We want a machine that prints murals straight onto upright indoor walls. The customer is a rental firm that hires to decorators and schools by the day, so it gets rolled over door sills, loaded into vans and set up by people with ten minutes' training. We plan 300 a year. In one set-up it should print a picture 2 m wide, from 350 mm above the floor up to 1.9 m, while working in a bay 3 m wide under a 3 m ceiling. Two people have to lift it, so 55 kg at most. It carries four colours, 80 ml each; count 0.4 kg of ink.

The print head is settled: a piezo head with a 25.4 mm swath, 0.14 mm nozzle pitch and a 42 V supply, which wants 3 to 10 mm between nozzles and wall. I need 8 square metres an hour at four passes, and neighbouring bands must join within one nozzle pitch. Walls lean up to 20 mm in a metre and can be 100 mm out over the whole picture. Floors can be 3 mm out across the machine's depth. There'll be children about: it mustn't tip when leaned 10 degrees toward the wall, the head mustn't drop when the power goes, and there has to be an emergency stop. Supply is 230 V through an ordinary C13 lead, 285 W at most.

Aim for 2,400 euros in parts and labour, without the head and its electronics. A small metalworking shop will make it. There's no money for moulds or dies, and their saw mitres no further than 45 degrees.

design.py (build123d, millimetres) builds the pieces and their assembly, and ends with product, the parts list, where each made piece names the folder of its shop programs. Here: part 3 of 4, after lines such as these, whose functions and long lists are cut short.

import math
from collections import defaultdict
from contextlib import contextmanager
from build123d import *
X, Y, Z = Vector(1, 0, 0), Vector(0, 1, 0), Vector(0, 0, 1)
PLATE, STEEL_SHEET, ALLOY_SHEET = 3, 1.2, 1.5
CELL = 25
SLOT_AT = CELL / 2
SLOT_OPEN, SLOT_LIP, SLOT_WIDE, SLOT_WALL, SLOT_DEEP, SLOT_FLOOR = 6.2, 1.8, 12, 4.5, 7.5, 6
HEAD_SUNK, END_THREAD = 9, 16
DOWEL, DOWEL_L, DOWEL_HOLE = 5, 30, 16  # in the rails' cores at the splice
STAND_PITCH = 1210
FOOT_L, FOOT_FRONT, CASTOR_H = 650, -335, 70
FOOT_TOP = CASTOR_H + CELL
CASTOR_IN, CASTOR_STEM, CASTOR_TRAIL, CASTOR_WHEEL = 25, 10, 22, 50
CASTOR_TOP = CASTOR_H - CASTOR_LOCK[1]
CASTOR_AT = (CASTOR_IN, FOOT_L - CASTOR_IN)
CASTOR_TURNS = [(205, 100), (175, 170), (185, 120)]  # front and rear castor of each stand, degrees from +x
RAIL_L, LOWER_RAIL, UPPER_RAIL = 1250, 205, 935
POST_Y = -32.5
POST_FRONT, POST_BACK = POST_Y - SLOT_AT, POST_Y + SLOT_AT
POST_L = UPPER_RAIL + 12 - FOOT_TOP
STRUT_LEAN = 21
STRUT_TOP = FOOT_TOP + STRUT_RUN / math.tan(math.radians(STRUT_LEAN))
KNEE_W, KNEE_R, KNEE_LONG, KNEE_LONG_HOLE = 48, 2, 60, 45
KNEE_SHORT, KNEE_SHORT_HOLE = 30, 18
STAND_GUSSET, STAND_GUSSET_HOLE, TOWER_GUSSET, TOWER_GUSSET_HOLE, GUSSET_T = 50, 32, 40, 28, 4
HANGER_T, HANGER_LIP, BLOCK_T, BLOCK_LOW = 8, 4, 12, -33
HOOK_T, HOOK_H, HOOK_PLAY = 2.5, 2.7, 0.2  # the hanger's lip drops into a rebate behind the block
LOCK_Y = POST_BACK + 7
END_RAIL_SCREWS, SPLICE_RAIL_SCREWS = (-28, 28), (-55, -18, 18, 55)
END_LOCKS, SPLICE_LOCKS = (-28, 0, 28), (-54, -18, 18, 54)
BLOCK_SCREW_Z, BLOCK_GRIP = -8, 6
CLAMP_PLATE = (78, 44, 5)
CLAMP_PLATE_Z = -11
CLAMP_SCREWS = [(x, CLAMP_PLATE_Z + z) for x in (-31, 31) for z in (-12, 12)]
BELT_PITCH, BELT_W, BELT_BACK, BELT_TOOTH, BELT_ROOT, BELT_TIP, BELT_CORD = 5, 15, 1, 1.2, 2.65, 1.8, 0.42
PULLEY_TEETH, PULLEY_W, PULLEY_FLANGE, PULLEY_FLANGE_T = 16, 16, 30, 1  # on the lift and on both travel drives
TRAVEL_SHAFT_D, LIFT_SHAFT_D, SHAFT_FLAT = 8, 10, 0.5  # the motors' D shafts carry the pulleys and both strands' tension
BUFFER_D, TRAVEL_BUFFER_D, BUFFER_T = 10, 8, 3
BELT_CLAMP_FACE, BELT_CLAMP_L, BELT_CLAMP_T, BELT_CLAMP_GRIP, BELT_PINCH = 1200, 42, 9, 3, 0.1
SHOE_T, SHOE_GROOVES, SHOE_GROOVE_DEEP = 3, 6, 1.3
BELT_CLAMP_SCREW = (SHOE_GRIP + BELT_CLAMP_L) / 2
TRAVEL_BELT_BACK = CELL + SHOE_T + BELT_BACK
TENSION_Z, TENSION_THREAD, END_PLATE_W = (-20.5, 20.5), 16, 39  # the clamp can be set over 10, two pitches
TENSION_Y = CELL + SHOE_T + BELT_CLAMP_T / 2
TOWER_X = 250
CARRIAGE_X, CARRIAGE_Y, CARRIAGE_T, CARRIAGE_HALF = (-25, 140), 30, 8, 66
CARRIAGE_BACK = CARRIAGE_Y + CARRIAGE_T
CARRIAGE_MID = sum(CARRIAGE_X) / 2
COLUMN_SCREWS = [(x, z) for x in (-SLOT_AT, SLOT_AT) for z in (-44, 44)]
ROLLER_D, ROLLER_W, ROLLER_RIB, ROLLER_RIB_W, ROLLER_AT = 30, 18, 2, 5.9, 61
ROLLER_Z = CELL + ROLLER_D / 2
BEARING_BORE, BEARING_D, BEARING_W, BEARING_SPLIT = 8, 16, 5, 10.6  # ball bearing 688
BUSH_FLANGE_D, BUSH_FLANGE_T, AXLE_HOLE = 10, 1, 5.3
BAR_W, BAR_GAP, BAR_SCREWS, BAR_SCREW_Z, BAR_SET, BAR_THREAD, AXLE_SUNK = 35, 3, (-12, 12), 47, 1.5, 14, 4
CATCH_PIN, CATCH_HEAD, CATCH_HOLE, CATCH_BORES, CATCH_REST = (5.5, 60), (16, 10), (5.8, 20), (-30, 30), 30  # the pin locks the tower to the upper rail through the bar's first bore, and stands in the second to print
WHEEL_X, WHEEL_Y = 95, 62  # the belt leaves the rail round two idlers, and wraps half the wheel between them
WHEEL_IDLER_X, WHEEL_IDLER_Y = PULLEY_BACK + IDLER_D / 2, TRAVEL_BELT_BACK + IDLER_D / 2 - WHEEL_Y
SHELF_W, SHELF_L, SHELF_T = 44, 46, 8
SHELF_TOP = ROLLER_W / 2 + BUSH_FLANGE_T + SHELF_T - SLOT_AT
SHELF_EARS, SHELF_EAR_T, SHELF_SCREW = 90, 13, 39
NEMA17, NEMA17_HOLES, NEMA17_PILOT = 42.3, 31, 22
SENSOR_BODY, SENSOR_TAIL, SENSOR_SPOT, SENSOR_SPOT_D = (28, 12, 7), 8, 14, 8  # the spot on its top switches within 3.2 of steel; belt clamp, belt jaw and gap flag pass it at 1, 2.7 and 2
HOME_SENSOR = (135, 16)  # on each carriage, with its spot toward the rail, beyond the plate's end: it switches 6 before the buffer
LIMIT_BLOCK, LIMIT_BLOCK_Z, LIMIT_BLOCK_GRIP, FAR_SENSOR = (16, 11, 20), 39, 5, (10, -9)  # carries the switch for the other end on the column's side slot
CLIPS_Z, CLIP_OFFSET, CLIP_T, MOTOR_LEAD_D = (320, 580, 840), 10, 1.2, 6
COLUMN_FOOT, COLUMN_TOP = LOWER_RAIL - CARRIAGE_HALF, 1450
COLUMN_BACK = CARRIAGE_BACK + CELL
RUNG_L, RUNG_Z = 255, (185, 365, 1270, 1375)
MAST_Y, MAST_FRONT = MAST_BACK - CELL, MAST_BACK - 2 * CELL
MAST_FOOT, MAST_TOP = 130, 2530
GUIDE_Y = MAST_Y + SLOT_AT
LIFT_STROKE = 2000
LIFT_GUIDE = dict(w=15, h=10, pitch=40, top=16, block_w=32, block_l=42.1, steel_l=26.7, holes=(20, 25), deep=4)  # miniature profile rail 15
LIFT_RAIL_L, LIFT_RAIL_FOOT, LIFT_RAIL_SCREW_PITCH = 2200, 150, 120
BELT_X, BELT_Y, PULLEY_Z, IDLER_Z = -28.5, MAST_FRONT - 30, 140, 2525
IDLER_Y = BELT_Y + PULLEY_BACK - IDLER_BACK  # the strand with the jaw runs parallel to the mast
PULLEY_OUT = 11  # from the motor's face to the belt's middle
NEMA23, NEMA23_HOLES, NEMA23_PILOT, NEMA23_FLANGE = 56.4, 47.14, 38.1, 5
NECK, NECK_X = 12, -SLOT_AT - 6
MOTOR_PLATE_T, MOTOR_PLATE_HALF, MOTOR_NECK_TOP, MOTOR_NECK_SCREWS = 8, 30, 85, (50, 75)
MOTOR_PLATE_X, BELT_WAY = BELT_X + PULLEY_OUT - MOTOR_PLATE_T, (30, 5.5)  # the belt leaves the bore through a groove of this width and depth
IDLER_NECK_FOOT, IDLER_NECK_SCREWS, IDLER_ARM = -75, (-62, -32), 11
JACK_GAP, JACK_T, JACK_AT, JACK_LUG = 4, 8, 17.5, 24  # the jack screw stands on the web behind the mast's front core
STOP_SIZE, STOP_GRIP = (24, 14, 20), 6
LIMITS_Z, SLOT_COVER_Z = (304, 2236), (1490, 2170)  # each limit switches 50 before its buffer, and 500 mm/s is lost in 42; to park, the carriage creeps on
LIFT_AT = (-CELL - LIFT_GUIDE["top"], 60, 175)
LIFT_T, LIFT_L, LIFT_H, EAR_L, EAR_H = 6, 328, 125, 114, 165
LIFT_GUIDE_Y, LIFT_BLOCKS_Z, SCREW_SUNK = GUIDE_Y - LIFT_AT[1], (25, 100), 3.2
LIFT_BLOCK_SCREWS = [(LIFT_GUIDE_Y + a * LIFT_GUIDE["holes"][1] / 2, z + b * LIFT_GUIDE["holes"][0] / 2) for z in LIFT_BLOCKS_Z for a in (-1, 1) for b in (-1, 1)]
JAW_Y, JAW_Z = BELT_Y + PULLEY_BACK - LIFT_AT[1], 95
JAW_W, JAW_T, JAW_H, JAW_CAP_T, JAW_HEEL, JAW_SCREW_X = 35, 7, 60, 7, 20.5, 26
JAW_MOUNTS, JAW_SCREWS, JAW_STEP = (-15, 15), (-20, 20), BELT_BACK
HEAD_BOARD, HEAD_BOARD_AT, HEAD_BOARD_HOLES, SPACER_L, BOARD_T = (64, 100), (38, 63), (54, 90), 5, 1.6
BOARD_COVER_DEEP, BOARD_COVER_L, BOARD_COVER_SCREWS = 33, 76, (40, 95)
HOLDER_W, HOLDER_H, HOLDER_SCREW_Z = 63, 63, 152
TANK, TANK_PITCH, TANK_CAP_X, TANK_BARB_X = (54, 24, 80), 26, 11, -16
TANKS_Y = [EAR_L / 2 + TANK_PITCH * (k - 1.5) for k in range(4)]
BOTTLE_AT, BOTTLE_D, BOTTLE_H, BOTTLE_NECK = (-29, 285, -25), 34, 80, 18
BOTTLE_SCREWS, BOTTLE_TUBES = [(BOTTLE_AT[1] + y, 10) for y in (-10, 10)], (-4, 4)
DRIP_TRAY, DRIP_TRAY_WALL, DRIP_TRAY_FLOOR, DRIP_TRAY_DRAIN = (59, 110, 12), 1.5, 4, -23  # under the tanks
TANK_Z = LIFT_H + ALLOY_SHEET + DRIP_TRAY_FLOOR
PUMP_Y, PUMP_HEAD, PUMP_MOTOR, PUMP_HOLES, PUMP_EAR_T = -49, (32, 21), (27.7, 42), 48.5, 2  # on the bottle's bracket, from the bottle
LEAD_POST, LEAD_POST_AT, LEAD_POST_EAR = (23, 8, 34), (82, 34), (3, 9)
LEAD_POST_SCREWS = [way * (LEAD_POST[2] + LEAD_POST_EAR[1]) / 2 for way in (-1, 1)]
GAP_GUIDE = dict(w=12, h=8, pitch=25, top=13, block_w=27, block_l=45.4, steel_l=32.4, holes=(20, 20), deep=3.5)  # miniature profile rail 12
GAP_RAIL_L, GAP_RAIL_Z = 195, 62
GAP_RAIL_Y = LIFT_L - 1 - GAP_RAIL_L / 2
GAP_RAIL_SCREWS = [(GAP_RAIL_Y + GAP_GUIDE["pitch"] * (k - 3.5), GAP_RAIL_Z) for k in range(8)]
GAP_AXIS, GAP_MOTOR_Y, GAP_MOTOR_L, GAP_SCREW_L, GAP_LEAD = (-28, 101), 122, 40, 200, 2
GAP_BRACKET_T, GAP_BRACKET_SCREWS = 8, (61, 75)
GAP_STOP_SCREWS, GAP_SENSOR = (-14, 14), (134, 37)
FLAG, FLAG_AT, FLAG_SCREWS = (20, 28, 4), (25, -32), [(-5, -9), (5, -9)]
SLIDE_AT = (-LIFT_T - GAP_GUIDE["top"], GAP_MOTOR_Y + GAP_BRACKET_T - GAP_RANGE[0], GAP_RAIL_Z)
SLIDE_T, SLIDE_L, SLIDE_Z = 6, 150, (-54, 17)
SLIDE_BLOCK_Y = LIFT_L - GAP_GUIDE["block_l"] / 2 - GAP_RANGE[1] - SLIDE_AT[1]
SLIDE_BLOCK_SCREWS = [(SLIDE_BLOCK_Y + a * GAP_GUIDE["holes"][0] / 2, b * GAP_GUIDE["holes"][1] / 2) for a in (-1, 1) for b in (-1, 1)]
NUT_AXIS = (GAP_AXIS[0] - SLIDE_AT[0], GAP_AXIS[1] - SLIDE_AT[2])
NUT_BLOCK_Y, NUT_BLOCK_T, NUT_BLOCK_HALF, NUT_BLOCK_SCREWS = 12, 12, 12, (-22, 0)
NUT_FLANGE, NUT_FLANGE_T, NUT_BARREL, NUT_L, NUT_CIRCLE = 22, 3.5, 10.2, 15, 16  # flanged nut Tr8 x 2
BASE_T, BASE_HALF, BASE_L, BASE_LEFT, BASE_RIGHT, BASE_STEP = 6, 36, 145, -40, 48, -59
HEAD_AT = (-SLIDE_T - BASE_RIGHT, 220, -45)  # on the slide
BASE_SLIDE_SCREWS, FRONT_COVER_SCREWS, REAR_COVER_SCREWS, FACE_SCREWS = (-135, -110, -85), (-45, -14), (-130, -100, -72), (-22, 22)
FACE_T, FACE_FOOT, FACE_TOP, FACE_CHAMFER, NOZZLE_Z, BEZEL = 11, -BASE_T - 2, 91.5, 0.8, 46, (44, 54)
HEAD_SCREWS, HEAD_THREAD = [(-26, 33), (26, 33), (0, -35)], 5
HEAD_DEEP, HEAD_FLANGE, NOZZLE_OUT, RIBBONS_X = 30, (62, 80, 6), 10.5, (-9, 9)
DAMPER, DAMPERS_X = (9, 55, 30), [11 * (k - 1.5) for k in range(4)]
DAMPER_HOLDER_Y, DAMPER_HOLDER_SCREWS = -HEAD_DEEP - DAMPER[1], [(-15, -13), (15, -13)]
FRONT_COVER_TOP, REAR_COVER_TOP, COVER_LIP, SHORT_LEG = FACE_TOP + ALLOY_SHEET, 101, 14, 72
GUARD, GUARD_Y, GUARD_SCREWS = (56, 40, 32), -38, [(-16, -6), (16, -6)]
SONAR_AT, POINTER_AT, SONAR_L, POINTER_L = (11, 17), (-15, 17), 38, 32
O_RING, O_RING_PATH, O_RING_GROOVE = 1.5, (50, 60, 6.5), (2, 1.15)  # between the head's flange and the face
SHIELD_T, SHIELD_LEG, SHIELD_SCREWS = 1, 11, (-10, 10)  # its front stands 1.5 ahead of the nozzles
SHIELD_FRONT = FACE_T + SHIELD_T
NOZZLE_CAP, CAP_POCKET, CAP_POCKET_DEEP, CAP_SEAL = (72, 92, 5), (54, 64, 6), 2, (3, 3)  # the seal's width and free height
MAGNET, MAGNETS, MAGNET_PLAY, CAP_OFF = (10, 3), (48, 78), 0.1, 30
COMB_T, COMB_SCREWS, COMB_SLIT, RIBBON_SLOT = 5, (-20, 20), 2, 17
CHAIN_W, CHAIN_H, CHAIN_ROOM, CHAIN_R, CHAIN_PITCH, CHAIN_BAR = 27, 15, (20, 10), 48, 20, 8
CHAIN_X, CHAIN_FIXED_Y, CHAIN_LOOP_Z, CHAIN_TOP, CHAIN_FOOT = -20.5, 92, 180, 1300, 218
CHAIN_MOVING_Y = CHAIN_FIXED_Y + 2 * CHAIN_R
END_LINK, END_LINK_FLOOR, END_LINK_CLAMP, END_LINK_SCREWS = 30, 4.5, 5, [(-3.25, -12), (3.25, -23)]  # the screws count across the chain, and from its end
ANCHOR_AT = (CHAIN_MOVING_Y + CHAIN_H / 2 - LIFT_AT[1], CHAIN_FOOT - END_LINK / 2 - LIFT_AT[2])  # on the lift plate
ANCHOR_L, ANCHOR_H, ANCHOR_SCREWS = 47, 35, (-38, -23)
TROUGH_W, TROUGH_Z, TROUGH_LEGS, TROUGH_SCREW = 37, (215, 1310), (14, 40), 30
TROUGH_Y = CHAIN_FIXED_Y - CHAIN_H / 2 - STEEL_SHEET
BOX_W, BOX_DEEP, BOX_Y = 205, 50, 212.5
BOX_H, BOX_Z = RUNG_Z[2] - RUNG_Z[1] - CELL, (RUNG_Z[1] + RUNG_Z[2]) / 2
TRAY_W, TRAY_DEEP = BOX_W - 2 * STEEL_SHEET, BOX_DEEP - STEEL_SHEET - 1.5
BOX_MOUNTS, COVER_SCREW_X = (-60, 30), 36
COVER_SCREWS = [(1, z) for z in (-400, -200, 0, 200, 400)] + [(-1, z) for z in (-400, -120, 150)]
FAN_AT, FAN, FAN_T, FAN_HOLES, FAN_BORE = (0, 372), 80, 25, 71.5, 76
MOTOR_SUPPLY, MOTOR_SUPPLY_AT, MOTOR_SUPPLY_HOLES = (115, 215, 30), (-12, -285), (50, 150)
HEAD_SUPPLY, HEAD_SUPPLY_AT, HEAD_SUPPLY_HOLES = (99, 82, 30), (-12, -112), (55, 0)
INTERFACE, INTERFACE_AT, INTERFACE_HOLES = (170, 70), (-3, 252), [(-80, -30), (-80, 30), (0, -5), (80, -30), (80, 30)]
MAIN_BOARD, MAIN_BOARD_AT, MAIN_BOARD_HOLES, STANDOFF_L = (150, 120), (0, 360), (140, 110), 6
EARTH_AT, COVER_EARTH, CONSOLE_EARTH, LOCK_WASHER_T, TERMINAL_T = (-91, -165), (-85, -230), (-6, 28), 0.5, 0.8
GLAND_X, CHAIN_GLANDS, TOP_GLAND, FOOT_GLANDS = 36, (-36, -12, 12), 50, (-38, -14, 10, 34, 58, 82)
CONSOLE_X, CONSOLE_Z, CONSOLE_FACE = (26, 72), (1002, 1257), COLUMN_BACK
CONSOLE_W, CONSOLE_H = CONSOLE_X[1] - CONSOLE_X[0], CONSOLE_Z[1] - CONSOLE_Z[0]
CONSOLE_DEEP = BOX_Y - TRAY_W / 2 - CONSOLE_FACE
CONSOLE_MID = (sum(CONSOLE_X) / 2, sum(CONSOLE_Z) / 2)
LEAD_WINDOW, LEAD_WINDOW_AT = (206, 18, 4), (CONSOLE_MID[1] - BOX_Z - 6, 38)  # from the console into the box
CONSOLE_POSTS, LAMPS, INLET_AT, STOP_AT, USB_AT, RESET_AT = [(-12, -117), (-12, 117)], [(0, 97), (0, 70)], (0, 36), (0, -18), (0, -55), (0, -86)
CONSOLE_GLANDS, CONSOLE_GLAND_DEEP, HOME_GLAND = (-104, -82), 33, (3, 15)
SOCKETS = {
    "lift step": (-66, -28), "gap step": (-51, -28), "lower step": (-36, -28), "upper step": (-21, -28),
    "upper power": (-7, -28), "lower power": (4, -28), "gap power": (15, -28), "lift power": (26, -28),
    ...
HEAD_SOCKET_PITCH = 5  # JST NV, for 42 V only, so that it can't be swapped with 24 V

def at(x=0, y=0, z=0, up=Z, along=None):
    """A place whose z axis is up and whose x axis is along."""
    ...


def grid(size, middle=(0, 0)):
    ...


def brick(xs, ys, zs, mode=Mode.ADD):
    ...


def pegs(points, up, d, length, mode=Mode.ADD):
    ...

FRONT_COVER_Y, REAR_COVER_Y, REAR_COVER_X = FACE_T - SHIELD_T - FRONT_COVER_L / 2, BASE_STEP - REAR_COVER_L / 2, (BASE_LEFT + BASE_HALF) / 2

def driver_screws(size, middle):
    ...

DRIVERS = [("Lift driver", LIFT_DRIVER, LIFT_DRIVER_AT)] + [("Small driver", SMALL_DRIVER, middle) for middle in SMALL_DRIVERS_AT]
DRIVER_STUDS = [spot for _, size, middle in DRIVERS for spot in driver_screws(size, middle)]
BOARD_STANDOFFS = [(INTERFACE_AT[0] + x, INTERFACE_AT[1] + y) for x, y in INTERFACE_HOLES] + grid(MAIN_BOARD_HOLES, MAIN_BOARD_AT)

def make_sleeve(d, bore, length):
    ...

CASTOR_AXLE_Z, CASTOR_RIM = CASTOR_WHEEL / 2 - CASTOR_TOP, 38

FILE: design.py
def make_window_edging():
    """A rubber channel round the edge of a sheet that lies from z = 0 upward."""
    long, wide, corner = LEAD_WINDOW
    with BuildPart() as edging:
        for z, high, over in ((-0.8, 0.8, 1.5), (0, STEEL_SHEET, 0), (STEEL_SHEET, 0.8, 1.5)):
            with BuildSketch(Plane.XY.offset(z)):
                RectangleRounded(long + 2 * over, wide + 2 * over, corner + over)
                RectangleRounded(long - 2, wide - 2, corner - 1, mode=Mode.SUBTRACT)
            extrude(amount=high)
    return edging.part


def make_ring_terminal():
    with BuildPart() as terminal:
        add(make_sleeve(8, 4.3, TERMINAL_T))
        brick((-2, 2), (3, 8), (0, TERMINAL_T))
        pegs([(0, 7, 2.2)], Y, 4.4, 8)
    return terminal.part


# ---------------------------------------------------------------- where each copy goes, in the order of assembly


class Bench:
    """Notes each copy's place, the body that carries it and the way it goes in."""

    def __init__(self):
        self.places, self.bodies, self.joins, self.order, self.joints, self.couples = defaultdict(list), defaultdict(list, frame=[]), [], [], [], []
        self.body, self.origin, self.steps = "frame", Pos(), self.order

    @contextmanager
    def on(self, body, origin):
        before, self.body, self.origin = (self.body, self.origin), body, self.origin * origin
        yield
        self.body, self.origin = before

    @contextmanager
    def aside(self, name, way, travel, drop=0):
        """A group that is built on its own, and then goes in as one; it may end by dropping into its place."""
        outer, self.steps = self.steps, []
        yield
        how = {"path": [[0, 0, drop], list(way * travel)]} if drop else {"from": list(way), "travel": travel}
        outer += [{"group": name, "steps": self.steps}, {"put": ["@" + name], **how}]
        self.steps = outer

    def copy(self, piece, place, body=None):
        self.places[piece].append(self.origin * place)
        name = f"{piece}-{len(self.places[piece])}"
        self.bodies[body or self.body].append(name)
        return name

    def put(self, names, way, travel=60, **how):
        self.steps.append({"put": names, "from": [round(v, 4) for v in way], "travel": travel, **how})
        return names[0]

    def fit(self, piece, *places, way=None, travel=60, body=None, lift=0):
        """Copies that go in together, along their own z unless a way is given."""
        return self.put([self.copy(piece, p * Pos(0, 0, lift), body) for p in places], way or places[0].z_axis.direction, travel)

    def hammer_nuts(self, m, seats):
        """Each drops into its slot and is turned a quarter."""
        for seat in seats:
            way = seat.z_axis.direction
            self.put([self.copy(f"Hammer nut M{m}", seat * Pos(0, 0, -SLOT_LIP))], way, 12, turn={"at": list((self.origin * seat).position), "axis": list(way), "angle": 90})

    def slotted(self, piece, place, seats, screw, grip, way=None):
        """A piece that is screwed to slots; each seat lies on the profile's face, with x along the slot."""
        self.hammer_nuts(SCREWS[screw][1], seats)
        name = self.fit(piece, place, way=way or seats[0].z_axis.direction)
        for up in dict.fromkeys(tuple(round(v, 4) for v in s.z_axis.direction) for s in seats):
            self.fit(screw, *[s for s in seats if (s.z_axis.direction - Vector(up)).length < 0.01], lift=grip, travel=SCREWS[screw][2] + 3)
        return name

    def screws(self, screw, points, up, base=Pos()):
        self.fit(screw, *[base * at(*p, up=up) for p in points], travel=SCREWS[screw][2] + 3)

    def hinge(self, name, on, place):
        place = self.origin * place
        self.joints.append({"name": name, "type": "hinge", "on": on, "moves": name, "at": list(place.position), "axis": [round(v, 6) for v in place.z_axis.direction]})


# Axle screws, set screws and all screws on the lift carriage go in with medium thread locker.
# So do the clamp plates' long screws, which pass beside the post and are tightened to 1.5 N m only.
SCREWS = {f"{kind} screw M{d}x{length}": (standard, d, length) for kind, standard, sizes in (
    ("Cap", "ISO4762", [(3, 6), (3, 8), (3, 10), (3, 12), (4, 20), (5, 12), (5, 18), (5, 20), (5, 22), (5, 30)]),
    ("Button", "ISO7380", [(3, 6), (3, 8), (3, 10), (3, 12), (4, 6), (4, 8), (5, 8), (5, 10), (5, 16), (5, 30), (5, 40)]),
    ("Sunk", "ISO10642", [(3, 12), (3, 16), (4, 16), (5, 14)])) for d, length in sizes}
SCREWS |= {"Tapping screw 4.8x13": ("TAPPING", 4.8, 13)}

def build_stand(b, k):
    middle = k == 1
    foot = at(0, FOOT_FRONT, FOOT_TOP - SLOT_AT, Y, X)
    rows = (-SLOT_AT, SLOT_AT)
    b.fit("Foot beam", foot, way=Z)
    for end, (along, turn) in enumerate(zip(CASTOR_AT, CASTOR_TURNS[k])):
        name, stem = f"castor {2 * k + end + 1}", Pos(0, FOOT_FRONT + along, CASTOR_TOP) * Rot(0, 0, turn)
        b.fit("Castor nut", at(0, FOOT_FRONT + along, FOOT_TOP - SLOT_AT, -Z), way=Y if end else -Y)
        wheel = stem * Pos(CASTOR_TRAIL, 0, CASTOR_AXLE_Z)
        with b.aside(name, -Z, 30):
            b.put([b.copy("Castor head", stem), b.copy("Castor fork", stem, name + " swivel"), *[b.copy(piece, wheel, name + " wheel") for piece in ("Castor wheel", "Castor tyre")]], -Z, 30)
            b.fit("Thin nut M10", stem, travel=30)
        b.hinge(name + " swivel", "frame", stem)
        b.hinge(name + " wheel", name + " swivel", wheel * Rot(-90, 0, 0))
    post = b.fit("Post", Pos(0, POST_Y, FOOT_TOP))
    b.screws("Cap screw M5x30", [(x, POST_Y, CASTOR_H + HEAD_SUNK) for x in rows], -Z)
    seats = [at(x, POST_FRONT - STAND_GUSSET_HOLE, FOOT_TOP, Z, Y) for x in rows] + [at(x, POST_FRONT, FOOT_TOP + STAND_GUSSET_HOLE, -Y, Z) for x in rows]
    b.slotted("Stand gusset", at(0, POST_FRONT, FOOT_TOP, Z, -Y), seats, "Button screw M5x10", GUSSET_T)
    lean = Pos(0, FOOT_FRONT, FOOT_TOP) * Rot(-STRUT_LEAN, 0, 0)
    b.fit("Strut", lean * Pos(0, SLOT_AT, 0), way=-Y)
    b.slotted("Strut foot plate", at(0, FOOT_FRONT, FOOT_TOP, -Y, X), [lean * at(x, 0, KNEE_LONG_HOLE, -Y, Z) for x in rows], "Button screw M5x8", PLATE)
    b.screws("Button screw M5x16", [(x, FOOT_FRONT - PLATE, FOOT_TOP - SLOT_AT) for x in rows], -Y)
    knee_at = Pos(0, POST_FRONT, STRUT_TOP)
    seats = [knee_at * at(x, 0, KNEE_SHORT_HOLE, -Y, Z) for x in rows] + [knee_at * Rot(-STRUT_LEAN, 0, 0) * at(x, 0, -KNEE_LONG_HOLE, -Y, Z) for x in rows]
    b.slotted("Strut top plate", knee_at * at(up=-Y, along=-X), seats, "Button screw M5x8", PLATE)
    b.joins.append([b.fit("End cap", Pos(0, POST_Y, FOOT_TOP + POST_L)), post, "press"])
    for z in (LOWER_RAIL, UPPER_RAIL):
        if middle:
            b.slotted("Clamp plate", at(0, POST_FRONT, z + CLAMP_PLATE_Z, -Y, X), [at(x, POST_FRONT, z + CLAMP_PLATE_Z, -Y, Z) for x in rows], "Button screw M5x10", CLAMP_PLATE[2])
            b.fit("Middle block", Pos(0, POST_BACK, z), way=Y)
            b.screws("Button screw M5x40", [(x, POST_FRONT - CLAMP_PLATE[2], z + v) for x, v in CLAMP_SCREWS], -Y)
        else:
            b.slotted("End block", Pos(0, POST_BACK, z), [at(x, POST_BACK, z + BLOCK_SCREW_Z, Y, Z) for x in rows], "Cap screw M5x12", BLOCK_GRIP)


def build_rail(b, z, name):
    hangers = [("Splice hanger", 0, SPLICE_RAIL_SCREWS, SPLICE_LOCKS)] + [("End hanger", x, END_RAIL_SCREWS, END_LOCKS) for x in (-STAND_PITCH, STAND_PITCH)]
    with b.aside(name, Y, 80, drop=HOOK_H + 1):
        left = b.fit("Rail", at(-RAIL_L, SLOT_AT, z, X, Z))
        for v in (-SLOT_AT, SLOT_AT):
            b.joins.append([b.fit("Dowel", at(-DOWEL_L / 2, SLOT_AT, z + v, X), travel=DOWEL_L), left, "press"])
        b.fit("Rail", at(RAIL_L, SLOT_AT, z, -X, Z), way=X)
        for piece, x, screws, _ in hangers:
            b.slotted(piece, Pos(x, 0, z), [at(x + u, 0, z + v, -Y, X) for u in screws for v in (-SLOT_AT, SLOT_AT)], "Sunk screw M5x14", HANGER_T)
    b.screws("Button screw M5x16", [(x + u, LOCK_Y, z + CELL) for _, x, _, locks in hangers for u in locks], Z)


def build_travel_belt(b, z):
    """The belt is threaded through the drive and clamped at both ends. Each clamp is drawn out by its jack screws, and then screwed tight."""
    seats = {side: [at(side * (BELT_CLAMP_FACE + BELT_CLAMP_SCREW), CELL, z + v, Y, X) for v in (-SLOT_AT, SLOT_AT)] for side in (-1, 1)}
    shoes = {side: at(side * BELT_CLAMP_FACE, CELL, z, Y, side * X) for side in (-1, 1)}
    b.hammer_nuts(5, seats[-1] + seats[1])
    b.fit("Belt shoe", *shoes.values())
    belt = [b.copy("Travel belt", Pos(0, TRAVEL_BELT_BACK, z - SLOT_AT)), b.copy("Travel belt bight", Pos(TOWER_X + WHEEL_X, WHEEL_Y, z - SLOT_AT), "tower")]
    b.steps.append({"put": belt, "in_place": "threaded"})
    for side, shoe in shoes.items():
        out, end = side * X, side * (RAIL_L + PLATE)
        clamp = b.fit("Belt clamp", shoe, lift=SHOE_T)
        b.fit("Cap screw M5x12", *seats[side], lift=SHOE_T + BELT_CLAMP_GRIP, travel=20)
        b.fit("Rail end plate", at(min(end, side * RAIL_L), 0, z, X, Y), way=out)
        b.screws("Button screw M5x16", [(end, SLOT_AT, z + v) for v in (-SLOT_AT, SLOT_AT)], out)
        b.screws("Cap screw M4x20", [(end, TENSION_Y, z + v) for v in TENSION_Z], out)
        buffer = at(side * BELT_CLAMP_FACE, TRAVEL_BELT_BACK + TRAVEL_BUFFER_D / 2, z + SLOT_AT, out)
        b.joins.append([b.fit("Travel buffer", buffer, way=-out, travel=10), clamp, "glue"])  # self-adhesive


def build_wheel(b, piece, name, place, way):
    """A roller or idler. Each bush is first pressed into its bearing, over a tube under the inner ring; a sleeve on the outer ring then presses the pair flush into the wheel."""
    b.hinge(name, b.body, place)
    with b.aside(name + " unit", way, 50):
        wheel = b.fit(piece, place, body=name)
        for k, side in enumerate((place, place * Rot(180, 0, 0)), 1):
            seat = side * Pos(0, 0, ROLLER_W / 2 - BEARING_W)
            outer, inner = b.copy("Bearing outer ring", seat, name), b.copy("Bearing inner ring", seat)
            with b.aside(f"{name} bearing {k}", side.z_axis.direction, 15):
                b.put([outer, inner], side.z_axis.direction, 15)
                b.joins += [[outer, wheel, "press"], [b.fit("Bearing bush", side, lift=ROLLER_W / 2, travel=15), inner, "press"]]
    return wheel


def build_pulley(b, piece, body, place, shaft):
    """On a motor's shaft, which comes from -z."""
    pulley = b.fit(piece, place, body=body)
    b.fit("Set screw M4x6", place * at(shaft / 2 - SHAFT_FLAT + 6, 0, 0, X), body=body, travel=12)
    return pulley


def build_rail_carriage(b, z, level, copy):
    with b.on("tower", Pos(0, 0, z)):
        with b.aside(level + " drive", Y, 90):
            seat = Pos(WHEEL_X, WHEEL_Y, SHELF_TOP)
            motor = seat * at(up=-Z, along=X if level == "upper" else Y)
            b.fit("Motor shelf", seat)
            b.put([b.copy(piece, motor) for piece in ("Travel gearbox", "Travel stator", "Travel motor cap")] + [b.copy("Travel shaft", motor, level + " wheel")], Z)
            b.screws("Cap screw M3x8", [(x, y, SCREW_SUNK - SHELF_T) for x, y in grid((NEMA17_HOLES, NEMA17_HOLES))], -Z, seat)
            wheel = build_pulley(b, "Travel wheel", level + " wheel", motor * Pos(0, 0, SHELF_TOP + SLOT_AT), TRAVEL_SHAFT_D)
            for k, x in enumerate((-WHEEL_IDLER_X, WHEEL_IDLER_X), 1):
                joint, axle = f"{level} idler {k}", Pos(WHEEL_X + x, WHEEL_Y + WHEEL_IDLER_Y, -SLOT_AT)
                idler = build_wheel(b, "Idler", joint, axle, -Z)
                b.screws("Button screw M5x30", [(0, 0, -ROLLER_W / 2 - BUSH_FLANGE_T)], -Z, axle)
                b.couples.append({"follows": joint, "drive": "travel", "between": [idler, f"Travel belt-{copy}"], "friction": True})
        b.screws("Cap screw M4x20", [(WHEEL_X + x, CARRIAGE_BACK + SHELF_EAR_T, SHELF_TOP - SHELF_T / 2) for x in (-SHELF_SCREW, SHELF_SCREW)], Y)
        b.hinge(level + " wheel", "tower", Pos(WHEEL_X, WHEEL_Y, -SLOT_AT))
        b.couples.append({"follows": level + " wheel", "drive": "travel", "ratio": 360 / (PULLEY_TEETH * BELT_PITCH), "between": [wheel, f"Travel belt-{copy}"], "belt": f"Travel belt bight-{copy}"})
        home = at(HOME_SENSOR[0], CARRIAGE_BACK + SENSOR_BODY[2], HOME_SENSOR[1], -Y, X)
        b.fit("Limit sensor", home, way=Y)
        b.screws("Button screw M3x12", [(0, 0, 0)], -Z, home)
        for side, name in ((1, "top"), (-1, "bottom")):
            bar = Pos(CARRIAGE_MID, SLOT_AT, side * ROLLER_Z) * Rot(0, 90 - 90 * side, 0)
            with b.aside(f"{level} {name} bar", -Y, 60):
                b.fit("Roller bar", bar)
                for k, x in enumerate((-ROLLER_AT, ROLLER_AT), 1):
                    joint = f"{level} {name} roller {k}"
                    roller = build_wheel(b, "Roller", joint, bar * at(x, 0, 0, Y, X), -side * Z)
                    b.screws("Cap screw M5x30", [(x, AXLE_SUNK - BAR_W / 2, 0)], -Y, bar)
                    b.couples.append({"follows": joint, "drive": "travel", "between": [roller, f"Rail-{2 * copy}"], "friction": True})
            b.screws("Cap screw M5x20", [(CARRIAGE_MID + x, CARRIAGE_BACK, side * BAR_SCREW_Z) for x in BAR_SCREWS], Y)


def build_ladder(b):
    column = b.fit("Column", Pos(0, COLUMN_BACK - SLOT_AT, COLUMN_FOOT))
    b.joins.append([b.fit("End cap", Pos(0, COLUMN_BACK - SLOT_AT, COLUMN_TOP)), column, "press"])
    b.fit("Cross member", *[at(SLOT_AT, COLUMN_BACK, z, Y, X) for z in RUNG_Z])
    b.screws("Cap screw M5x30", [(SLOT_AT, CARRIAGE_BACK + HEAD_SUNK, z) for z in RUNG_Z], -Y)
    seats = [at(0, MAST_Y + y, z, X, Z) for z in RUNG_Z for y in (-SLOT_AT, SLOT_AT)]
    with b.aside("mast", -X, 60):
        b.fit("Mast", at(-SLOT_AT, MAST_Y, MAST_FOOT, Z, Y))
        b.hammer_nuts(5, seats)
    b.fit("Cap screw M5x22", *seats, lift=CELL - HEAD_SUNK, travel=35)
    for rung, side in ((3, 1), (3, -1), (1, -1)):  # gussets at the column
        z = RUNG_Z[rung] + side * SLOT_AT
        seats = [at(SLOT_AT, COLUMN_BACK + TOWER_GUSSET_HOLE, z, side * Z, Y), at(SLOT_AT, COLUMN_BACK, z + side * TOWER_GUSSET_HOLE, Y, Z)]
        b.slotted("Tower gusset", at(SLOT_AT, COLUMN_BACK, z, side * Z, Y), seats, "Button screw M5x10", GUSSET_T, way=Y)
    for rung, side in ((3, 1), (0, 1), (0, -1)):  # and at the mast
        z = RUNG_Z[rung] + side * SLOT_AT
        seats = [at(SLOT_AT, GUIDE_Y, z, side * Z, Y), at(0, GUIDE_Y, z + side * TOWER_GUSSET_HOLE, X, Z)]
        b.slotted("Tower gusset", at(0, GUIDE_Y, z, side * Z, X), seats, "Button screw M5x10", GUSSET_T, way=X)
    for z in (LOWER_RAIL, UPPER_RAIL):
        b.slotted("Carriage plate", Pos(0, CARRIAGE_Y, z), [at(x, CARRIAGE_BACK, z + v, -Y, Z) for x, v in COLUMN_SCREWS], "Sunk screw M5x14", CARRIAGE_T)


def build_travel_drive(b):
    build_rail_carriage(b, LOWER_RAIL, "lower", 1)
    build_rail_carriage(b, UPPER_RAIL, "upper", 2)
    rest = Pos(CARRIAGE_MID + CATCH_BORES[1], SLOT_AT, UPPER_RAIL + CARRIAGE_HALF - CATCH_REST + CATCH_PIN[1])
    b.joins.append([b.fit("Catch pin", rest), "Roller bar-3", "rests"])  # drawn as it stands to print
    seat = at(-CELL, COLUMN_BACK - SLOT_AT, LOWER_RAIL + LIMIT_BLOCK_Z, -X, Z)
    b.slotted("Limit block", seat, [seat], "Cap screw M3x10", LIMIT_BLOCK_GRIP)
    far = seat * at(FAR_SENSOR[1], -LIMIT_BLOCK[1] / 2, FAR_SENSOR[0], -Y, -X)
    b.fit("Limit sensor", far)
    b.screws("Button screw M3x12", [(0, 0, SENSOR_BODY[2])], Z, far)
    for z in CLIPS_Z:
        seat = at(-SLOT_AT, COLUMN_BACK, z, Y, Z)
        b.slotted("Cable clip", seat, [seat], "Button screw M4x8", 2 * CLIP_T)


def build_lift_drive(b):
    first = LIFT_RAIL_FOOT + LIFT_GUIDE["pitch"] / 2
    seats = [at(-CELL, GUIDE_Y, z, -X, Z) for z in range(int(first), LIFT_RAIL_FOOT + LIFT_RAIL_L, LIFT_RAIL_SCREW_PITCH)]
    b.slotted("Lift rail", at(-CELL, GUIDE_Y, LIFT_RAIL_FOOT + LIFT_RAIL_L / 2, -X, Z), seats, "Cap screw M3x10", LIFT_GUIDE["h"] - 4.5)
    for z in LIFT_BLOCKS_Z:
        b.fit("Lift block", at(-CELL, GUIDE_Y, LIFT_AT[2] + z, -X, Z), way=Z, travel=MAST_TOP, body="carriage")
    plate = Pos(MOTOR_PLATE_X, BELT_Y, PULLEY_Z)
    motor = plate * at(MOTOR_PLATE_T, 0, 0, -X, Y)
    seats = [at(-SLOT_AT, MAST_FRONT, PULLEY_Z + z, -Y, Z) for z in MOTOR_NECK_SCREWS]
    b.slotted("Lift motor plate", plate, seats, "Cap screw M5x18", NECK)
    with b.aside("lift motor", X, 60):
        b.put([b.copy(piece, motor) for piece in ("Lift motor caps", "Lift stator", "Lift brake", "Lift encoder")] + [b.copy("Lift shaft", motor, "lift pulley")], X)
        build_pulley(b, "Lift pulley", "lift pulley", motor * Pos(0, 0, PULLEY_OUT), LIFT_SHAFT_D)
    b.screws("Cap screw M5x12", [(x, y, -NEMA23_FLANGE) for x, y in grid((NEMA23_HOLES, NEMA23_HOLES))], -Z, motor)
    b.hinge("lift pulley", "tower", at(BELT_X, BELT_Y, PULLEY_Z, X))
    seats = [at(-SLOT_AT, MAST_FRONT, IDLER_Z + z, -Y, Z) for z in IDLER_NECK_SCREWS]
    b.slotted("Idler block", Pos(NECK_X, IDLER_Y, IDLER_Z), seats, "Cap screw M5x18", NECK)
    b.screws("Button screw M5x16", [(-SLOT_AT, MAST_FRONT + JACK_AT, MAST_TOP + 16)], Z)
    build_wheel(b, "Idler", "idler", at(BELT_X, IDLER_Y, IDLER_Z, X), -X)
    b.screws("Button screw M5x30", [(BELT_X - ROLLER_W / 2 - BUSH_FLANGE_T, IDLER_Y, IDLER_Z)], -X)
    b.steps.append({"put": [b.copy("Lift belt", Pos(BELT_X, BELT_Y, PULLEY_Z))], "in_place": "threaded"})
    under_plate = (1, LIFT_AT[2], (-CELL, MAST_Y - SLOT_AT), -X, (LIFT_AT[0] - LIFT_T / 2, MAST_Y - SLOT_AT))
    over_jaw = (-1, LIFT_AT[2] + JAW_Z + JAW_H / 2 + LIFT_STROKE, (-SLOT_AT, MAST_FRONT), -Y, (-SLOT_AT, LIFT_AT[1] + JAW_Y + JAW_T / 2))
    for way, edge, slot, out, buffer in (under_plate, over_jaw):
        seat = at(*slot, edge - way * (BUFFER_T + STOP_SIZE[2] / 2), out, Z)
        stop = b.slotted("Lift stop", seat, [seat], "Cap screw M5x12", STOP_GRIP)
        b.joins.append([b.fit("Buffer", at(*buffer, edge - way * BUFFER_T, -way * Z), way=way * Z, travel=10), stop, "glue"])  # self-adhesive
    b.joins.append([b.fit("Slot cover", at(-SLOT_AT, MAST_FRONT, SLOT_COVER_Z[0], -Y, Z), travel=8), "Mast-1", "snap"])
    for z, along in zip(LIMITS_Z, (-Z, Z)):
        seat = at(-SLOT_AT, MAST_FRONT, z, -Y, along)
        b.slotted("Limit sensor", seat, [seat], "Button screw M3x12", SENSOR_BODY[2])


def build_head(b):
    mid = -BASE_T / 2
    b.fit("Head base", Pos())
    with b.aside("print head", Y, 80):
        face = b.fit("Head face", Pos(), way=Y)
        b.fit("O-ring", at(0, O_RING_GROOVE[1], NOZZLE_Z, -Y, X), travel=10)
        b.put([b.copy(piece, Pos(0, 0, NOZZLE_Z)) for piece in ("Print head", "Nozzle plate")], -Y)
        b.screws("Cap screw M3x10", [(x, -HEAD_FLANGE[2], NOZZLE_Z + z) for x, z in HEAD_SCREWS], -Y)
    b.screws("Sunk screw M3x16", [(x, FACE_T, mid) for x in FACE_SCREWS], Y)
    for x in DAMPERS_X:
        b.joins.append([b.fit("Damper", Pos(x, -HEAD_DEEP, NOZZLE_Z), way=-Y), "Print head-1", "press"])  # it seals on the spigot with an O-ring of its own, and the holder keeps it on
    b.fit("Damper holder", Pos(0, DAMPER_HOLDER_Y, 0), way=-Y)
    b.screws("Button screw M3x6", [(x, DAMPER_HOLDER_Y + y, ALLOY_SHEET) for x, y in DAMPER_HOLDER_SCREWS], Z)
    b.fit("Side cover", at(BASE_HALF, 0, 0, X, Y))
    with b.aside("front cover", Z, 120):
        cover = b.fit("Front cover", at(0, FRONT_COVER_Y, FRONT_COVER_TOP, -Z, -X), way=Z)
        for x, y in GUARD_SCREWS:
            b.joins.append([b.fit("Clinch nut", at(x, GUARD_Y + y, FACE_TOP, -Z), travel=8), cover, "press"])
    b.joins.append([b.fit("Nozzle shield", at(0, SHIELD_FRONT, NOZZLE_Z, -Y, X), way=Y), face, "glue"])  # bedded on ink-proof sealant
    b.screws("Button screw M3x8", [(x, FACE_T / 2, FRONT_COVER_TOP + SHIELD_T) for x in FACE_SCREWS], Z)
    b.screws("Button screw M3x6", [(x, FACE_T / 2, FACE_FOOT - SHIELD_T) for x in SHIELD_SCREWS], -Z)
    comb = at(0, -BASE_L, 0, -Y, X)
    b.fit("Lead comb", comb)
    b.screws("Button screw M3x10", [(x, mid, COMB_T) for x in COMB_SCREWS], Z, comb)
    for side in (-1, 1):
        b.screws("Button screw M3x6", [(side * (BASE_HALF + ALLOY_SHEET), y, mid) for y in FRONT_COVER_SCREWS], side * X)
    b.fit("Rear cover", at(REAR_COVER_X, REAR_COVER_Y, REAR_COVER_TOP, -Z, -X), way=Z, travel=120)
    b.screws("Button screw M3x6", [(BASE_LEFT - ALLOY_SHEET, y, mid) for y in REAR_COVER_SCREWS], -X)
    sonar, pointer = ("Ultrasonic sensor", "Sensor nut", SONAR_AT), ("Red pointer", "Thin nut M12", POINTER_AT)
    for guard, fittings in ((Pos(0, GUARD_Y, FRONT_COVER_TOP), [sonar, pointer]), (at(0, GUARD_Y, -BASE_T, -Z, -X), [sonar])):
        b.fit("Sensor guard", guard)
        b.screws("Button screw M3x6", [(x, y, ALLOY_SHEET) for x, y in GUARD_SCREWS], Z, guard)
        for piece, nut, (x, z) in fittings:
            seat = guard * at(x, GUARD[1] / 2, z, Y, Z)
            b.fit(nut, seat * Rot(180, 0, 0), lift=ALLOY_SHEET, way=guard.z_axis.direction)
            b.fit(piece, seat)


def build_nozzle_cap(b):
    with b.aside("nozzle cap", Y, CAP_OFF):
        cap = b.fit("Nozzle cap", at(up=Y))
        for x, z in grid(MAGNETS):
            b.joins.append([b.fit("Magnet", at(x, 0, z, Y), way=-Y, travel=10), cap, "glue"])
        b.joins.append([b.fit("Cap seal", at(0, CAP_POCKET_DEEP, 0, -Y), travel=10), cap, "glue"])
    b.joints.append({"name": "nozzle cap", "type": "slide", "on": "head", "moves": "nozzle cap", "at": list(b.origin.position), "axis": [0, 1, 0], "range": [0, CAP_OFF], "loose": True})


def through_wall(b, piece, nut, seat, t):
    """A threaded fitting in a sheet, with its nut behind."""
    b.fit(piece, seat)
    b.fit(nut, seat * Rot(180, 0, 0), lift=t, travel={"Stop button": 34, "USB socket": 22, "Reset button": 22, "Green lamp": 22}.get(piece, 9))


def earth(b, sheet, seat, *turns):
    """A stud in a sheet, a toothed washer that bites through the paint, ring terminals and a nut."""
    b.joins.append([b.fit("Earth stud", seat, way=-seat.z_axis.direction, travel=15), sheet, "press"])
    b.fit("Toothed washer", seat, lift=STEEL_SHEET, travel=12)
    for k, turn in enumerate(turns):
        b.fit("Ring terminal", seat * Rot(0, 0, turn), lift=STEEL_SHEET + LOCK_WASHER_T + k * TERMINAL_T, travel=12)
    b.fit("Nut M4", seat, lift=STEEL_SHEET + LOCK_WASHER_T + len(turns) * TERMINAL_T, travel=12)


def populated(b, piece, place):
    """A bought board with its parts."""
    board, parts = b.copy(piece, place), b.copy(piece + " parts", place)
    b.put([board, parts], place.z_axis.direction)
    b.joins.append([parts, board, "solder"])


def build_lift_carriage(b):
    outer = -LIFT_T
    with b.aside("lift carriage", -X, 120):
        b.fit("Lift plate", Pos(), way=X)
        b.fit("Belt jaw", Pos(0, JAW_Y, JAW_Z), way=X)
        b.screws("Sunk screw M3x12", [(outer, JAW_Y + JAW_T / 2, JAW_Z + z) for z in JAW_MOUNTS], -X)
        b.fit("Gap rail", at(outer, GAP_RAIL_Y, GAP_RAIL_Z, -X, Y))
        b.screws("Cap screw M3x8", [(outer - GAP_GUIDE["h"] + 4.5, y, z) for y, z in GAP_RAIL_SCREWS], -X)
        b.fit("Gap block", at(outer, SLIDE_AT[1] + SLIDE_BLOCK_Y, GAP_RAIL_Z, -X, Y), way=Y, travel=150, body="head")
        b.fit("Gap stop", at(outer / 2, LIFT_L, GAP_RAIL_Z, Y, X))
        b.screws("Cap screw M3x8", [(outer / 2, LIFT_L + PLATE, GAP_RAIL_Z + z) for z in GAP_STOP_SCREWS], Y)
        b.fit("Limit sensor", at(outer, *GAP_SENSOR, -X, Y))
        b.screws("Button screw M3x12", [(outer - SENSOR_BODY[2], *GAP_SENSOR)], -X)
        with b.aside("pump", -X, 60):
            bracket, pump = b.fit("Bottle bracket", Pos(*BOTTLE_AT)), Pos(*BOTTLE_AT) * Pos(0, PUMP_Y, ALLOY_SHEET)
            for x, y in grid((0, PUMP_HOLES)):
                b.joins.append([b.fit("Clinch nut", pump * at(x, y, -ALLOY_SHEET, -Z), travel=8), bracket, "press"])
            b.fit("Ink pump", pump)
            b.screws("Button screw M3x6", [(x, y, PUMP_EAR_T) for x, y in grid((0, PUMP_HOLES))], Z, pump)
        b.screws("Button screw M3x6", [(outer - ALLOY_SHEET, y, z) for y, z in BOTTLE_SCREWS], -X)
        b.fit("Waste bottle", Pos(*BOTTLE_AT), way=-Z)
        b.fit("Bottle cap", Pos(*BOTTLE_AT), lift=ALLOY_SHEET, travel=20)
        b.fit("Gap motor bracket", Pos(GAP_AXIS[0], GAP_MOTOR_Y, GAP_AXIS[1]), way=-X)
        b.screws("Sunk screw M4x16", [(0, GAP_MOTOR_Y + GAP_BRACKET_T / 2, z) for z in GAP_BRACKET_SCREWS], X)
    b.screws("Cap screw M3x6", [(outer + SCREW_SUNK, y, z) for y, z in LIFT_BLOCK_SCREWS], -X)
    b.screws("Button screw M4x6", [(ALLOY_SHEET, ANCHOR_AT[0] + y, ANCHOR_AT[1]) for y in ANCHOR_SCREWS], X)
    b.fit("Belt jaw cap", Pos(0, JAW_Y, JAW_Z), way=X)
    b.screws("Button screw M3x12", [(JAW_SCREW_X, JAW_Y - JAW_CAP_T, JAW_Z + z) for z in JAW_SCREWS], -Y)
    with b.on("head", Pos(*SLIDE_AT)):
        with b.aside("head slide", -X, 100):
            b.fit("Slide plate", Pos(), way=X)
            flag = at(0, *FLAG_AT, X, Y)
            b.fit("Gap flag", flag)
            b.screws("Button screw M3x10", [(x, y, FLAG[2]) for x, y in FLAG_SCREWS], Z, flag)
            with b.aside("head unit", -X, 60), b.on("head", Pos(*HEAD_AT)):
                build_head(b)
            b.screws("Sunk screw M3x12", [(0, HEAD_AT[1] + y, HEAD_AT[2] - BASE_T / 2) for y in BASE_SLIDE_SCREWS], X)
        b.screws("Cap screw M3x6", [(SCREW_SUNK - SLIDE_T, y, z) for y, z in SLIDE_BLOCK_SCREWS], -X)
        seat = Pos(NUT_AXIS[0], NUT_BLOCK_Y, NUT_AXIS[1])
        with b.aside("gap nut", -X, 60):
            b.fit("Nut block", seat, way=Y)
            b.fit("Gap nut", seat * at(up=Y), way=-Y)
            b.screws("Cap screw M3x10", [(x, -NUT_FLANGE_T, z) for x, z in grid((NUT_CIRCLE / math.sqrt(2),) * 2)], -Y, seat)
        b.screws("Cap screw M4x20", [(NUT_AXIS[0] - NUT_BLOCK_HALF, NUT_BLOCK_Y + NUT_BLOCK_T / 2, z) for z in NUT_BLOCK_SCREWS], -X)
    seat = Pos(GAP_AXIS[0], GAP_MOTOR_Y, GAP_AXIS[1])
    motor = seat * at(up=Y, along=-X)
    b.put([b.copy("Gap motor caps", motor), b.copy("Gap stator", motor), b.copy("Gap screw", motor, "gap screw")], -Y, GAP_SCREW_L + 10)
    b.screws("Cap screw M3x12", [(x, y, GAP_BRACKET_T) for x, y in grid((NEMA17_HOLES, NEMA17_HOLES))], Z, motor)
    b.hinge("gap screw", "carriage", motor)
    corners = [at(outer, y, z, -X) for y, z in grid(HEAD_BOARD_HOLES, HEAD_BOARD_AT)]
    b.fit("Board spacer", *corners)
    board = at(outer - SPACER_L, *HEAD_BOARD_AT, -X, Y)
    populated(b, "Head board", board)
    b.fit("Cap screw M3x12", *corners, lift=SPACER_L + BOARD_T, travel=15)
    b.fit("Board cover", at(-BOARD_COVER_DEEP, 0, 0, X, Y), way=-X)
    b.screws("Button screw M3x6", [(outer / 2, -ALLOY_SHEET, z) for z in BOARD_COVER_SCREWS], -Y)
    b.screws("Button screw M3x6", [(outer / 2, HEAD_BOARD_AT[0], -ALLOY_SHEET)], -Z)
    post = at(outer, *LEAD_POST_AT, Y, -X)
    b.fit("Lead post", post, way=-X)
    b.screws("Button screw M3x8", [(LEAD_POST_EAR[0], y, 0) for y in LEAD_POST_SCREWS], X, post)
    holder = Pos(outer - HOLDER_W / 2, EAR_L / 2, LIFT_H)
    with b.aside("tank holder", -X, 80):
        b.fit("Tank holder", holder)
        tray = b.fit("Drip tray", holder, lift=ALLOY_SHEET, travel=HOLDER_H + 10)
        b.fit("Hose barb", holder * at(DRIP_TRAY_DRAIN, 0, 0, -Z), travel=10)  # on thread sealant
    b.screws("Button screw M3x6", [(outer - ALLOY_SHEET, y, HOLDER_SCREW_Z) for y in (TANKS_Y[0], TANKS_Y[-1])], -X)
    for y in TANKS_Y:
        tank = Pos(outer - HOLDER_W / 2, y, TANK_Z)
        b.joins.append([b.fit("Ink tank", tank, travel=90), tray, "rests"])
        b.fit("Tank cap", tank * Pos(TANK_CAP_X, 0, TANK[2] + 1), travel=20)
    with b.on("nozzle cap", Pos(*SLIDE_AT) * Pos(*HEAD_AT) * Pos(0, SHIELD_FRONT, NOZZLE_Z)):
        build_nozzle_cap(b)

def build_box(b):
    t, box = STEEL_SHEET, at(0, BOX_Y, BOX_Z, X, Y)
    seats = [at(SLOT_AT, BOX_Y + y, BOX_Z + way * BOX_H / 2, -way * Z, Y) for way in (-1, 1) for y in BOX_MOUNTS]
    b.hammer_nuts(5, seats)
    with b.aside("box", X, 80):
        tray = b.fit("Box tray", box)
        for x, y in BOARD_STANDOFFS:
            b.joins.append([b.fit("Clinch standoff", box * Pos(x, y), way=-X, travel=12), tray, "press"])
        for x, y in DRIVER_STUDS:
            b.joins.append([b.fit("Driver stud", box * Pos(x, y), way=-X, travel=12), tray, "press"])
        for side, y in COVER_SCREWS:
            b.joins.append([b.fit("Clinch nut", box * at(side * (TRAY_W / 2 - t), y, COVER_SCREW_X, -side * X), travel=8), tray, "press"])
        b.fit("Window edging", box * at(-TRAY_W / 2, *LEAD_WINDOW_AT, X, Y), travel=8)
        earth(b, tray, box * Pos(*EARTH_AT), 0, -90, 180)
        for way, glands in ((1, [*CHAIN_GLANDS, TOP_GLAND]), (-1, FOOT_GLANDS)):
            for x in glands:
                through_wall(b, "Gland M12", "Thin nut M12", box * at(x, way * BOX_H / 2, GLAND_X, way * Y, X), t)
    for way in (0, 2):
        b.fit("Button screw M5x8", *seats[way : way + 2], lift=t, travel=30)
    for piece, middle, pattern, screw in (("Motor supply", MOTOR_SUPPLY_AT, MOTOR_SUPPLY_HOLES, "Button screw M4x6"), ("Head supply", HEAD_SUPPLY_AT, HEAD_SUPPLY_HOLES, "Button screw M3x6")):
        b.fit(piece, box * Pos(*middle, t))
        b.screws(screw, [(x, y, 0) for x, y in grid(pattern, middle)], -Z, box)
    for piece, size, middle in DRIVERS:
        b.fit(piece, box * Pos(*middle, t))
        b.fit("Nut M3", *[box * Pos(x, y, t + 2.5) for x, y in driver_screws(size, middle)], travel=10)
    b.fit("Interface board", box * Pos(*INTERFACE_AT, STANDOFF_L))
    populated(b, "Main board", box * Pos(*MAIN_BOARD_AT, STANDOFF_L))
    b.screws("Button screw M3x6", [(x, y, STANDOFF_L + BOARD_T) for x, y in BOARD_STANDOFFS], Z, box)
    face = at(CONSOLE_MID[0], CONSOLE_FACE, CONSOLE_MID[1], -Y, X)
    with b.aside("console", Z, 500):
        console = b.fit("Console", face * Rot(0, 180, 0))
        earth(b, console, face * at(-CONSOLE_W / 2, CONSOLE_EARTH[0], -CONSOLE_EARTH[1], X, -Z), 0)
        b.joins.append([b.fit("Mains inlet", face * Pos(*INLET_AT)), console, "snap"])
        for piece, nut, spot in [("Stop button", "Panel nut M16", STOP_AT), ("USB socket", "Panel nut M16", USB_AT), ("Reset button", "Panel nut M16", RESET_AT)] + [("Green lamp", "Panel nut M8", spot) for spot in LAMPS]:
            through_wall(b, piece, nut, face * Pos(*spot), t)
        for v in CONSOLE_GLANDS:
            through_wall(b, "Gland M12", "Thin nut M12", face * at(CONSOLE_W / 2, v, -CONSOLE_GLAND_DEEP, X, Z), t)
        through_wall(b, "Gland M12", "Thin nut M12", face * at(HOME_GLAND[0], -CONSOLE_H / 2, -HOME_GLAND[1], -Y, Z), t)
        b.fit("Console post", *[face * Pos(u, v, -CONSOLE_DEEP) for u, v in CONSOLE_POSTS], way=Y)
        b.screws("Button screw M3x6", [(u, v, 0) for u, v in CONSOLE_POSTS], Z, face)
    b.screws("Button screw M3x6", [(u, v, -CONSOLE_DEEP - t) for u, v in CONSOLE_POSTS], -Z, face)
    with b.aside("box cover", X, 80):
        fan = box * Pos(*FAN_AT, BOX_DEEP)
        cover = b.fit("Box cover", at(BOX_DEEP, BOX_Y, BOX_Z, -X, -Y))
        earth(b, cover, box * Pos(*COVER_EARTH, BOX_DEEP) * Rot(0, 180, 0), 0)
        b.put([b.copy(piece, fan * Pos(0, 0, -t) * Rot(180, 0, 0)) for piece in ("Fan frame", "Fan rotor")], -X)
        b.fit("Fan guard", fan)
        b.screws("Tapping screw 4.8x13", [(x, y, 1.6) for x, y in grid((FAN_HOLES, FAN_HOLES))], Z, fan)
    for side in (1, -1):
        b.screws("Button screw M3x6", [(way * BOX_W / 2, y, COVER_SCREW_X) for way, y in COVER_SCREWS if way == side], side * X, box)


def build_drag_chain(b):
    seats = [at(0, TROUGH_Y + TROUGH_SCREW, z, -X, Y) for z in RUNG_Z[1:3]]
    b.hammer_nuts(5, seats)
    with b.aside("drag chain", -X, 60):
        b.fit("Chain trough", at(-TROUGH_W / 2, TROUGH_Y, sum(TROUGH_Z) / 2, Y, -X))
        b.put([b.copy("Drag chain", Pos(CHAIN_X, CHAIN_FIXED_Y + CHAIN_R, CHAIN_LOOP_Z)), b.copy("Chain end link", Pos(CHAIN_X, CHAIN_MOVING_Y, CHAIN_FOOT), "carriage")], Y)
        b.screws("Button screw M3x6", [(CHAIN_X - x, TROUGH_Y, CHAIN_TOP + z) for x, z in END_LINK_SCREWS], -Y)
        with b.on("carriage", Pos(*LIFT_AT)):
            b.fit("Chain anchor", at(0, *ANCHOR_AT, X, Y), way=Y)
            b.screws("Button screw M3x6", [(CHAIN_X - LIFT_AT[0] + x, ANCHOR_AT[0] + ALLOY_SHEET, CHAIN_FOOT - LIFT_AT[2] + z) for x, z in END_LINK_SCREWS], Y)
    b.fit("Button screw M5x8", *seats, lift=STEEL_SHEET, travel=40)


def build_printer():
    b = Bench()
    for k in range(3):
        with b.aside(f"stand {k + 1}", Z, 100), b.on("frame", Pos((k - 1) * STAND_PITCH, 0, 0)):
            build_stand(b, k)
    build_rail(b, LOWER_RAIL, "lower rail")
    build_rail(b, UPPER_RAIL, "upper rail")
    with b.aside("tower", X, RAIL_L), b.on("tower", Pos(TOWER_X, 0, 0)):
        build_ladder(b)
        build_travel_drive(b)
        build_box(b)
        build_lift_drive(b)
        build_drag_chain(b)
        with b.on("carriage", Pos(*LIFT_AT)):
            build_lift_carriage(b)
    for z in (LOWER_RAIL, UPPER_RAIL):
        build_travel_belt(b, z)
    return b




def on_tower(x, y, z):
    return "tower", Vector(TOWER_X + x, y, z)


def in_box(across, up, high):
    return on_tower(high, BOX_Y + across, BOX_Z + up)


def on_carriage(x, y, z):
    return "carriage", Vector(TOWER_X + x, y, z) + Vector(LIFT_AT)


def on_head(x, y, z):
    return "head", on_carriage(x, y, z)[1] + Vector(SLIDE_AT) + Vector(HEAD_AT)


def lead(d, colour, *corners):
    """Straight from corner to corner, with bends of a little over three diameters' radius, or of the radius that follows a corner."""
    bodies, points = zip(*(corner[:2] for corner in corners))
    ways, radii = [(b - a).normalized() for a, b in zip(points, points[1:])], [(*corner, 3.1 * d)[2] for corner in corners[1:]]
    backs = [0, *(max(r * math.tan(math.radians(a.get_angle(b)) / 2), 1.5 * d) for r, a, b in zip(radii, ways, ways[1:])), 0]
    through = [(bodies[0], points[0], ways[0])]
    for k, way in enumerate(ways):
        for body, point in ((bodies[k], points[k] + way * backs[k]), (bodies[k + 1], points[k + 1] - way * backs[k + 1])):
            if (point - through[-1][1]).dot(way) > 0.2:
                through.append((body, point, way))
    return {"d": d, "finish": colour + " plastic", "through": [[body, [round(v, 2) for v in point], [round(v, 3) for v in way]] for body, point, way in through]}


def flying(high, start, *rest):
    """Corners of a lead in the box that rises from one terminal, runs at one height, and drops onto another."""
    return [in_box(*start), *(in_box(*p[:2], high) for p in (start, *rest)), in_box(*rest[-1])]


def socket(name, across=0, up=0):
    return INTERFACE_AT[0] + SOCKETS[name][0] + across, INTERFACE_AT[1] + SOCKETS[name][1] + up, STANDOFF_L + BOARD_T + 2


def onto(terminal, high):
    """The last two corners of a lead that drops onto a terminal."""
    return in_box(*terminal[:2], high), in_box(*terminal)


def plugged(name, high):
    return onto(socket(name), high)


def supply_terminal(middle, size, end, k):
    return middle[0] + 9.5 * k, middle[1] + end * (size[1] / 2 - 8), STEEL_SHEET + 19.5


def driver_terminal(middle, size, side, up=0):
    return middle[0] + side * (size[0] / 2 - 13), middle[1] + up, STEEL_SHEET + size[2]


def mains_wiring():
    big, small = ([supply_terminal(*supply, k) for k in range(-3, 4)] for supply in ((MOTOR_SUPPLY_AT, MOTOR_SUPPLY, 1), (HEAD_SUPPLY_AT, HEAD_SUPPLY, -1)))
    tab, inlet = CONSOLE_FACE + 32 - BOX_Y, CONSOLE_MID[1] + INLET_AT[1] - BOX_Z
    across, up, ring = *EARTH_AT, STEEL_SHEET + LOCK_WASHER_T + 2.2
    wires = []
    for colour, rise, lane, high, end in (("brown", 14, -94, 35, small[0]), ("blue", -4, -97, 39, small[1])):
        wires.append(lead(2.4, colour, in_box(tab, inlet + rise, 41.5), in_box(lane, inlet + rise, 41.5), in_box(lane, inlet + rise, 10), *flying(high, (lane, end[1], 10), end)))
    wires.append(lead(2.4, "green", in_box(tab, inlet - 16, 41.5), in_box(across, inlet - 16, 41.5), in_box(across, inlet - 16, ring), in_box(across, up + 15, ring)))
    stud = (CONSOLE_FACE + CONSOLE_EARTH[1] - BOX_Y, CONSOLE_MID[1] + CONSOLE_EARTH[0] - BOX_Z)
    wires.append(lead(2.4, "green", in_box(stud[0], inlet - 16, 39), in_box(stud[0], inlet - 16, CONSOLE_X[0] + ring), in_box(stud[0], stud[1] + 15, CONSOLE_X[0] + ring)))
    wires.append(lead(2.4, "green", in_box(across + 15, up, ring + TERMINAL_T), *flying(32, (big[3][0], up, ring + TERMINAL_T), big[2])))
    (x, y), lid, third = COVER_EARTH, BOX_DEEP - ring, ring + 2 * TERMINAL_T  # with slack to lift the cover off
    wires.append(lead(2.4, "green", in_box(across, up - 15, third), in_box(across, y - 90, third), in_box(x + 8, y - 90, 25), in_box(x + 8, y + 30, 25), in_box(x, y + 30, lid), in_box(x, y + 15, lid)))
    for k, colour in enumerate(("brown", "blue", "green")):
        wires.append(lead(2.4, colour, in_box(big[k][0], big[k][1] + 6, 14), in_box(small[k][0], small[k][1] - 6, 14)))
    for k, colour, lane, pole in ((6, "red", 0, -2), (4, "black", 4, 2)):
        wires.append(lead(2.4, colour, *flying(38 + lane, big[k], (70 + lane, -160), (70 + lane, 200), socket("24 V", 0, pole))))
        wires.append(lead(1.8, colour, *flying(44 + lane / 2, small[k], (-20 + lane, -60), socket("42 V", math.copysign(HEAD_SOCKET_PITCH / 2, -pole)))))
    return wires
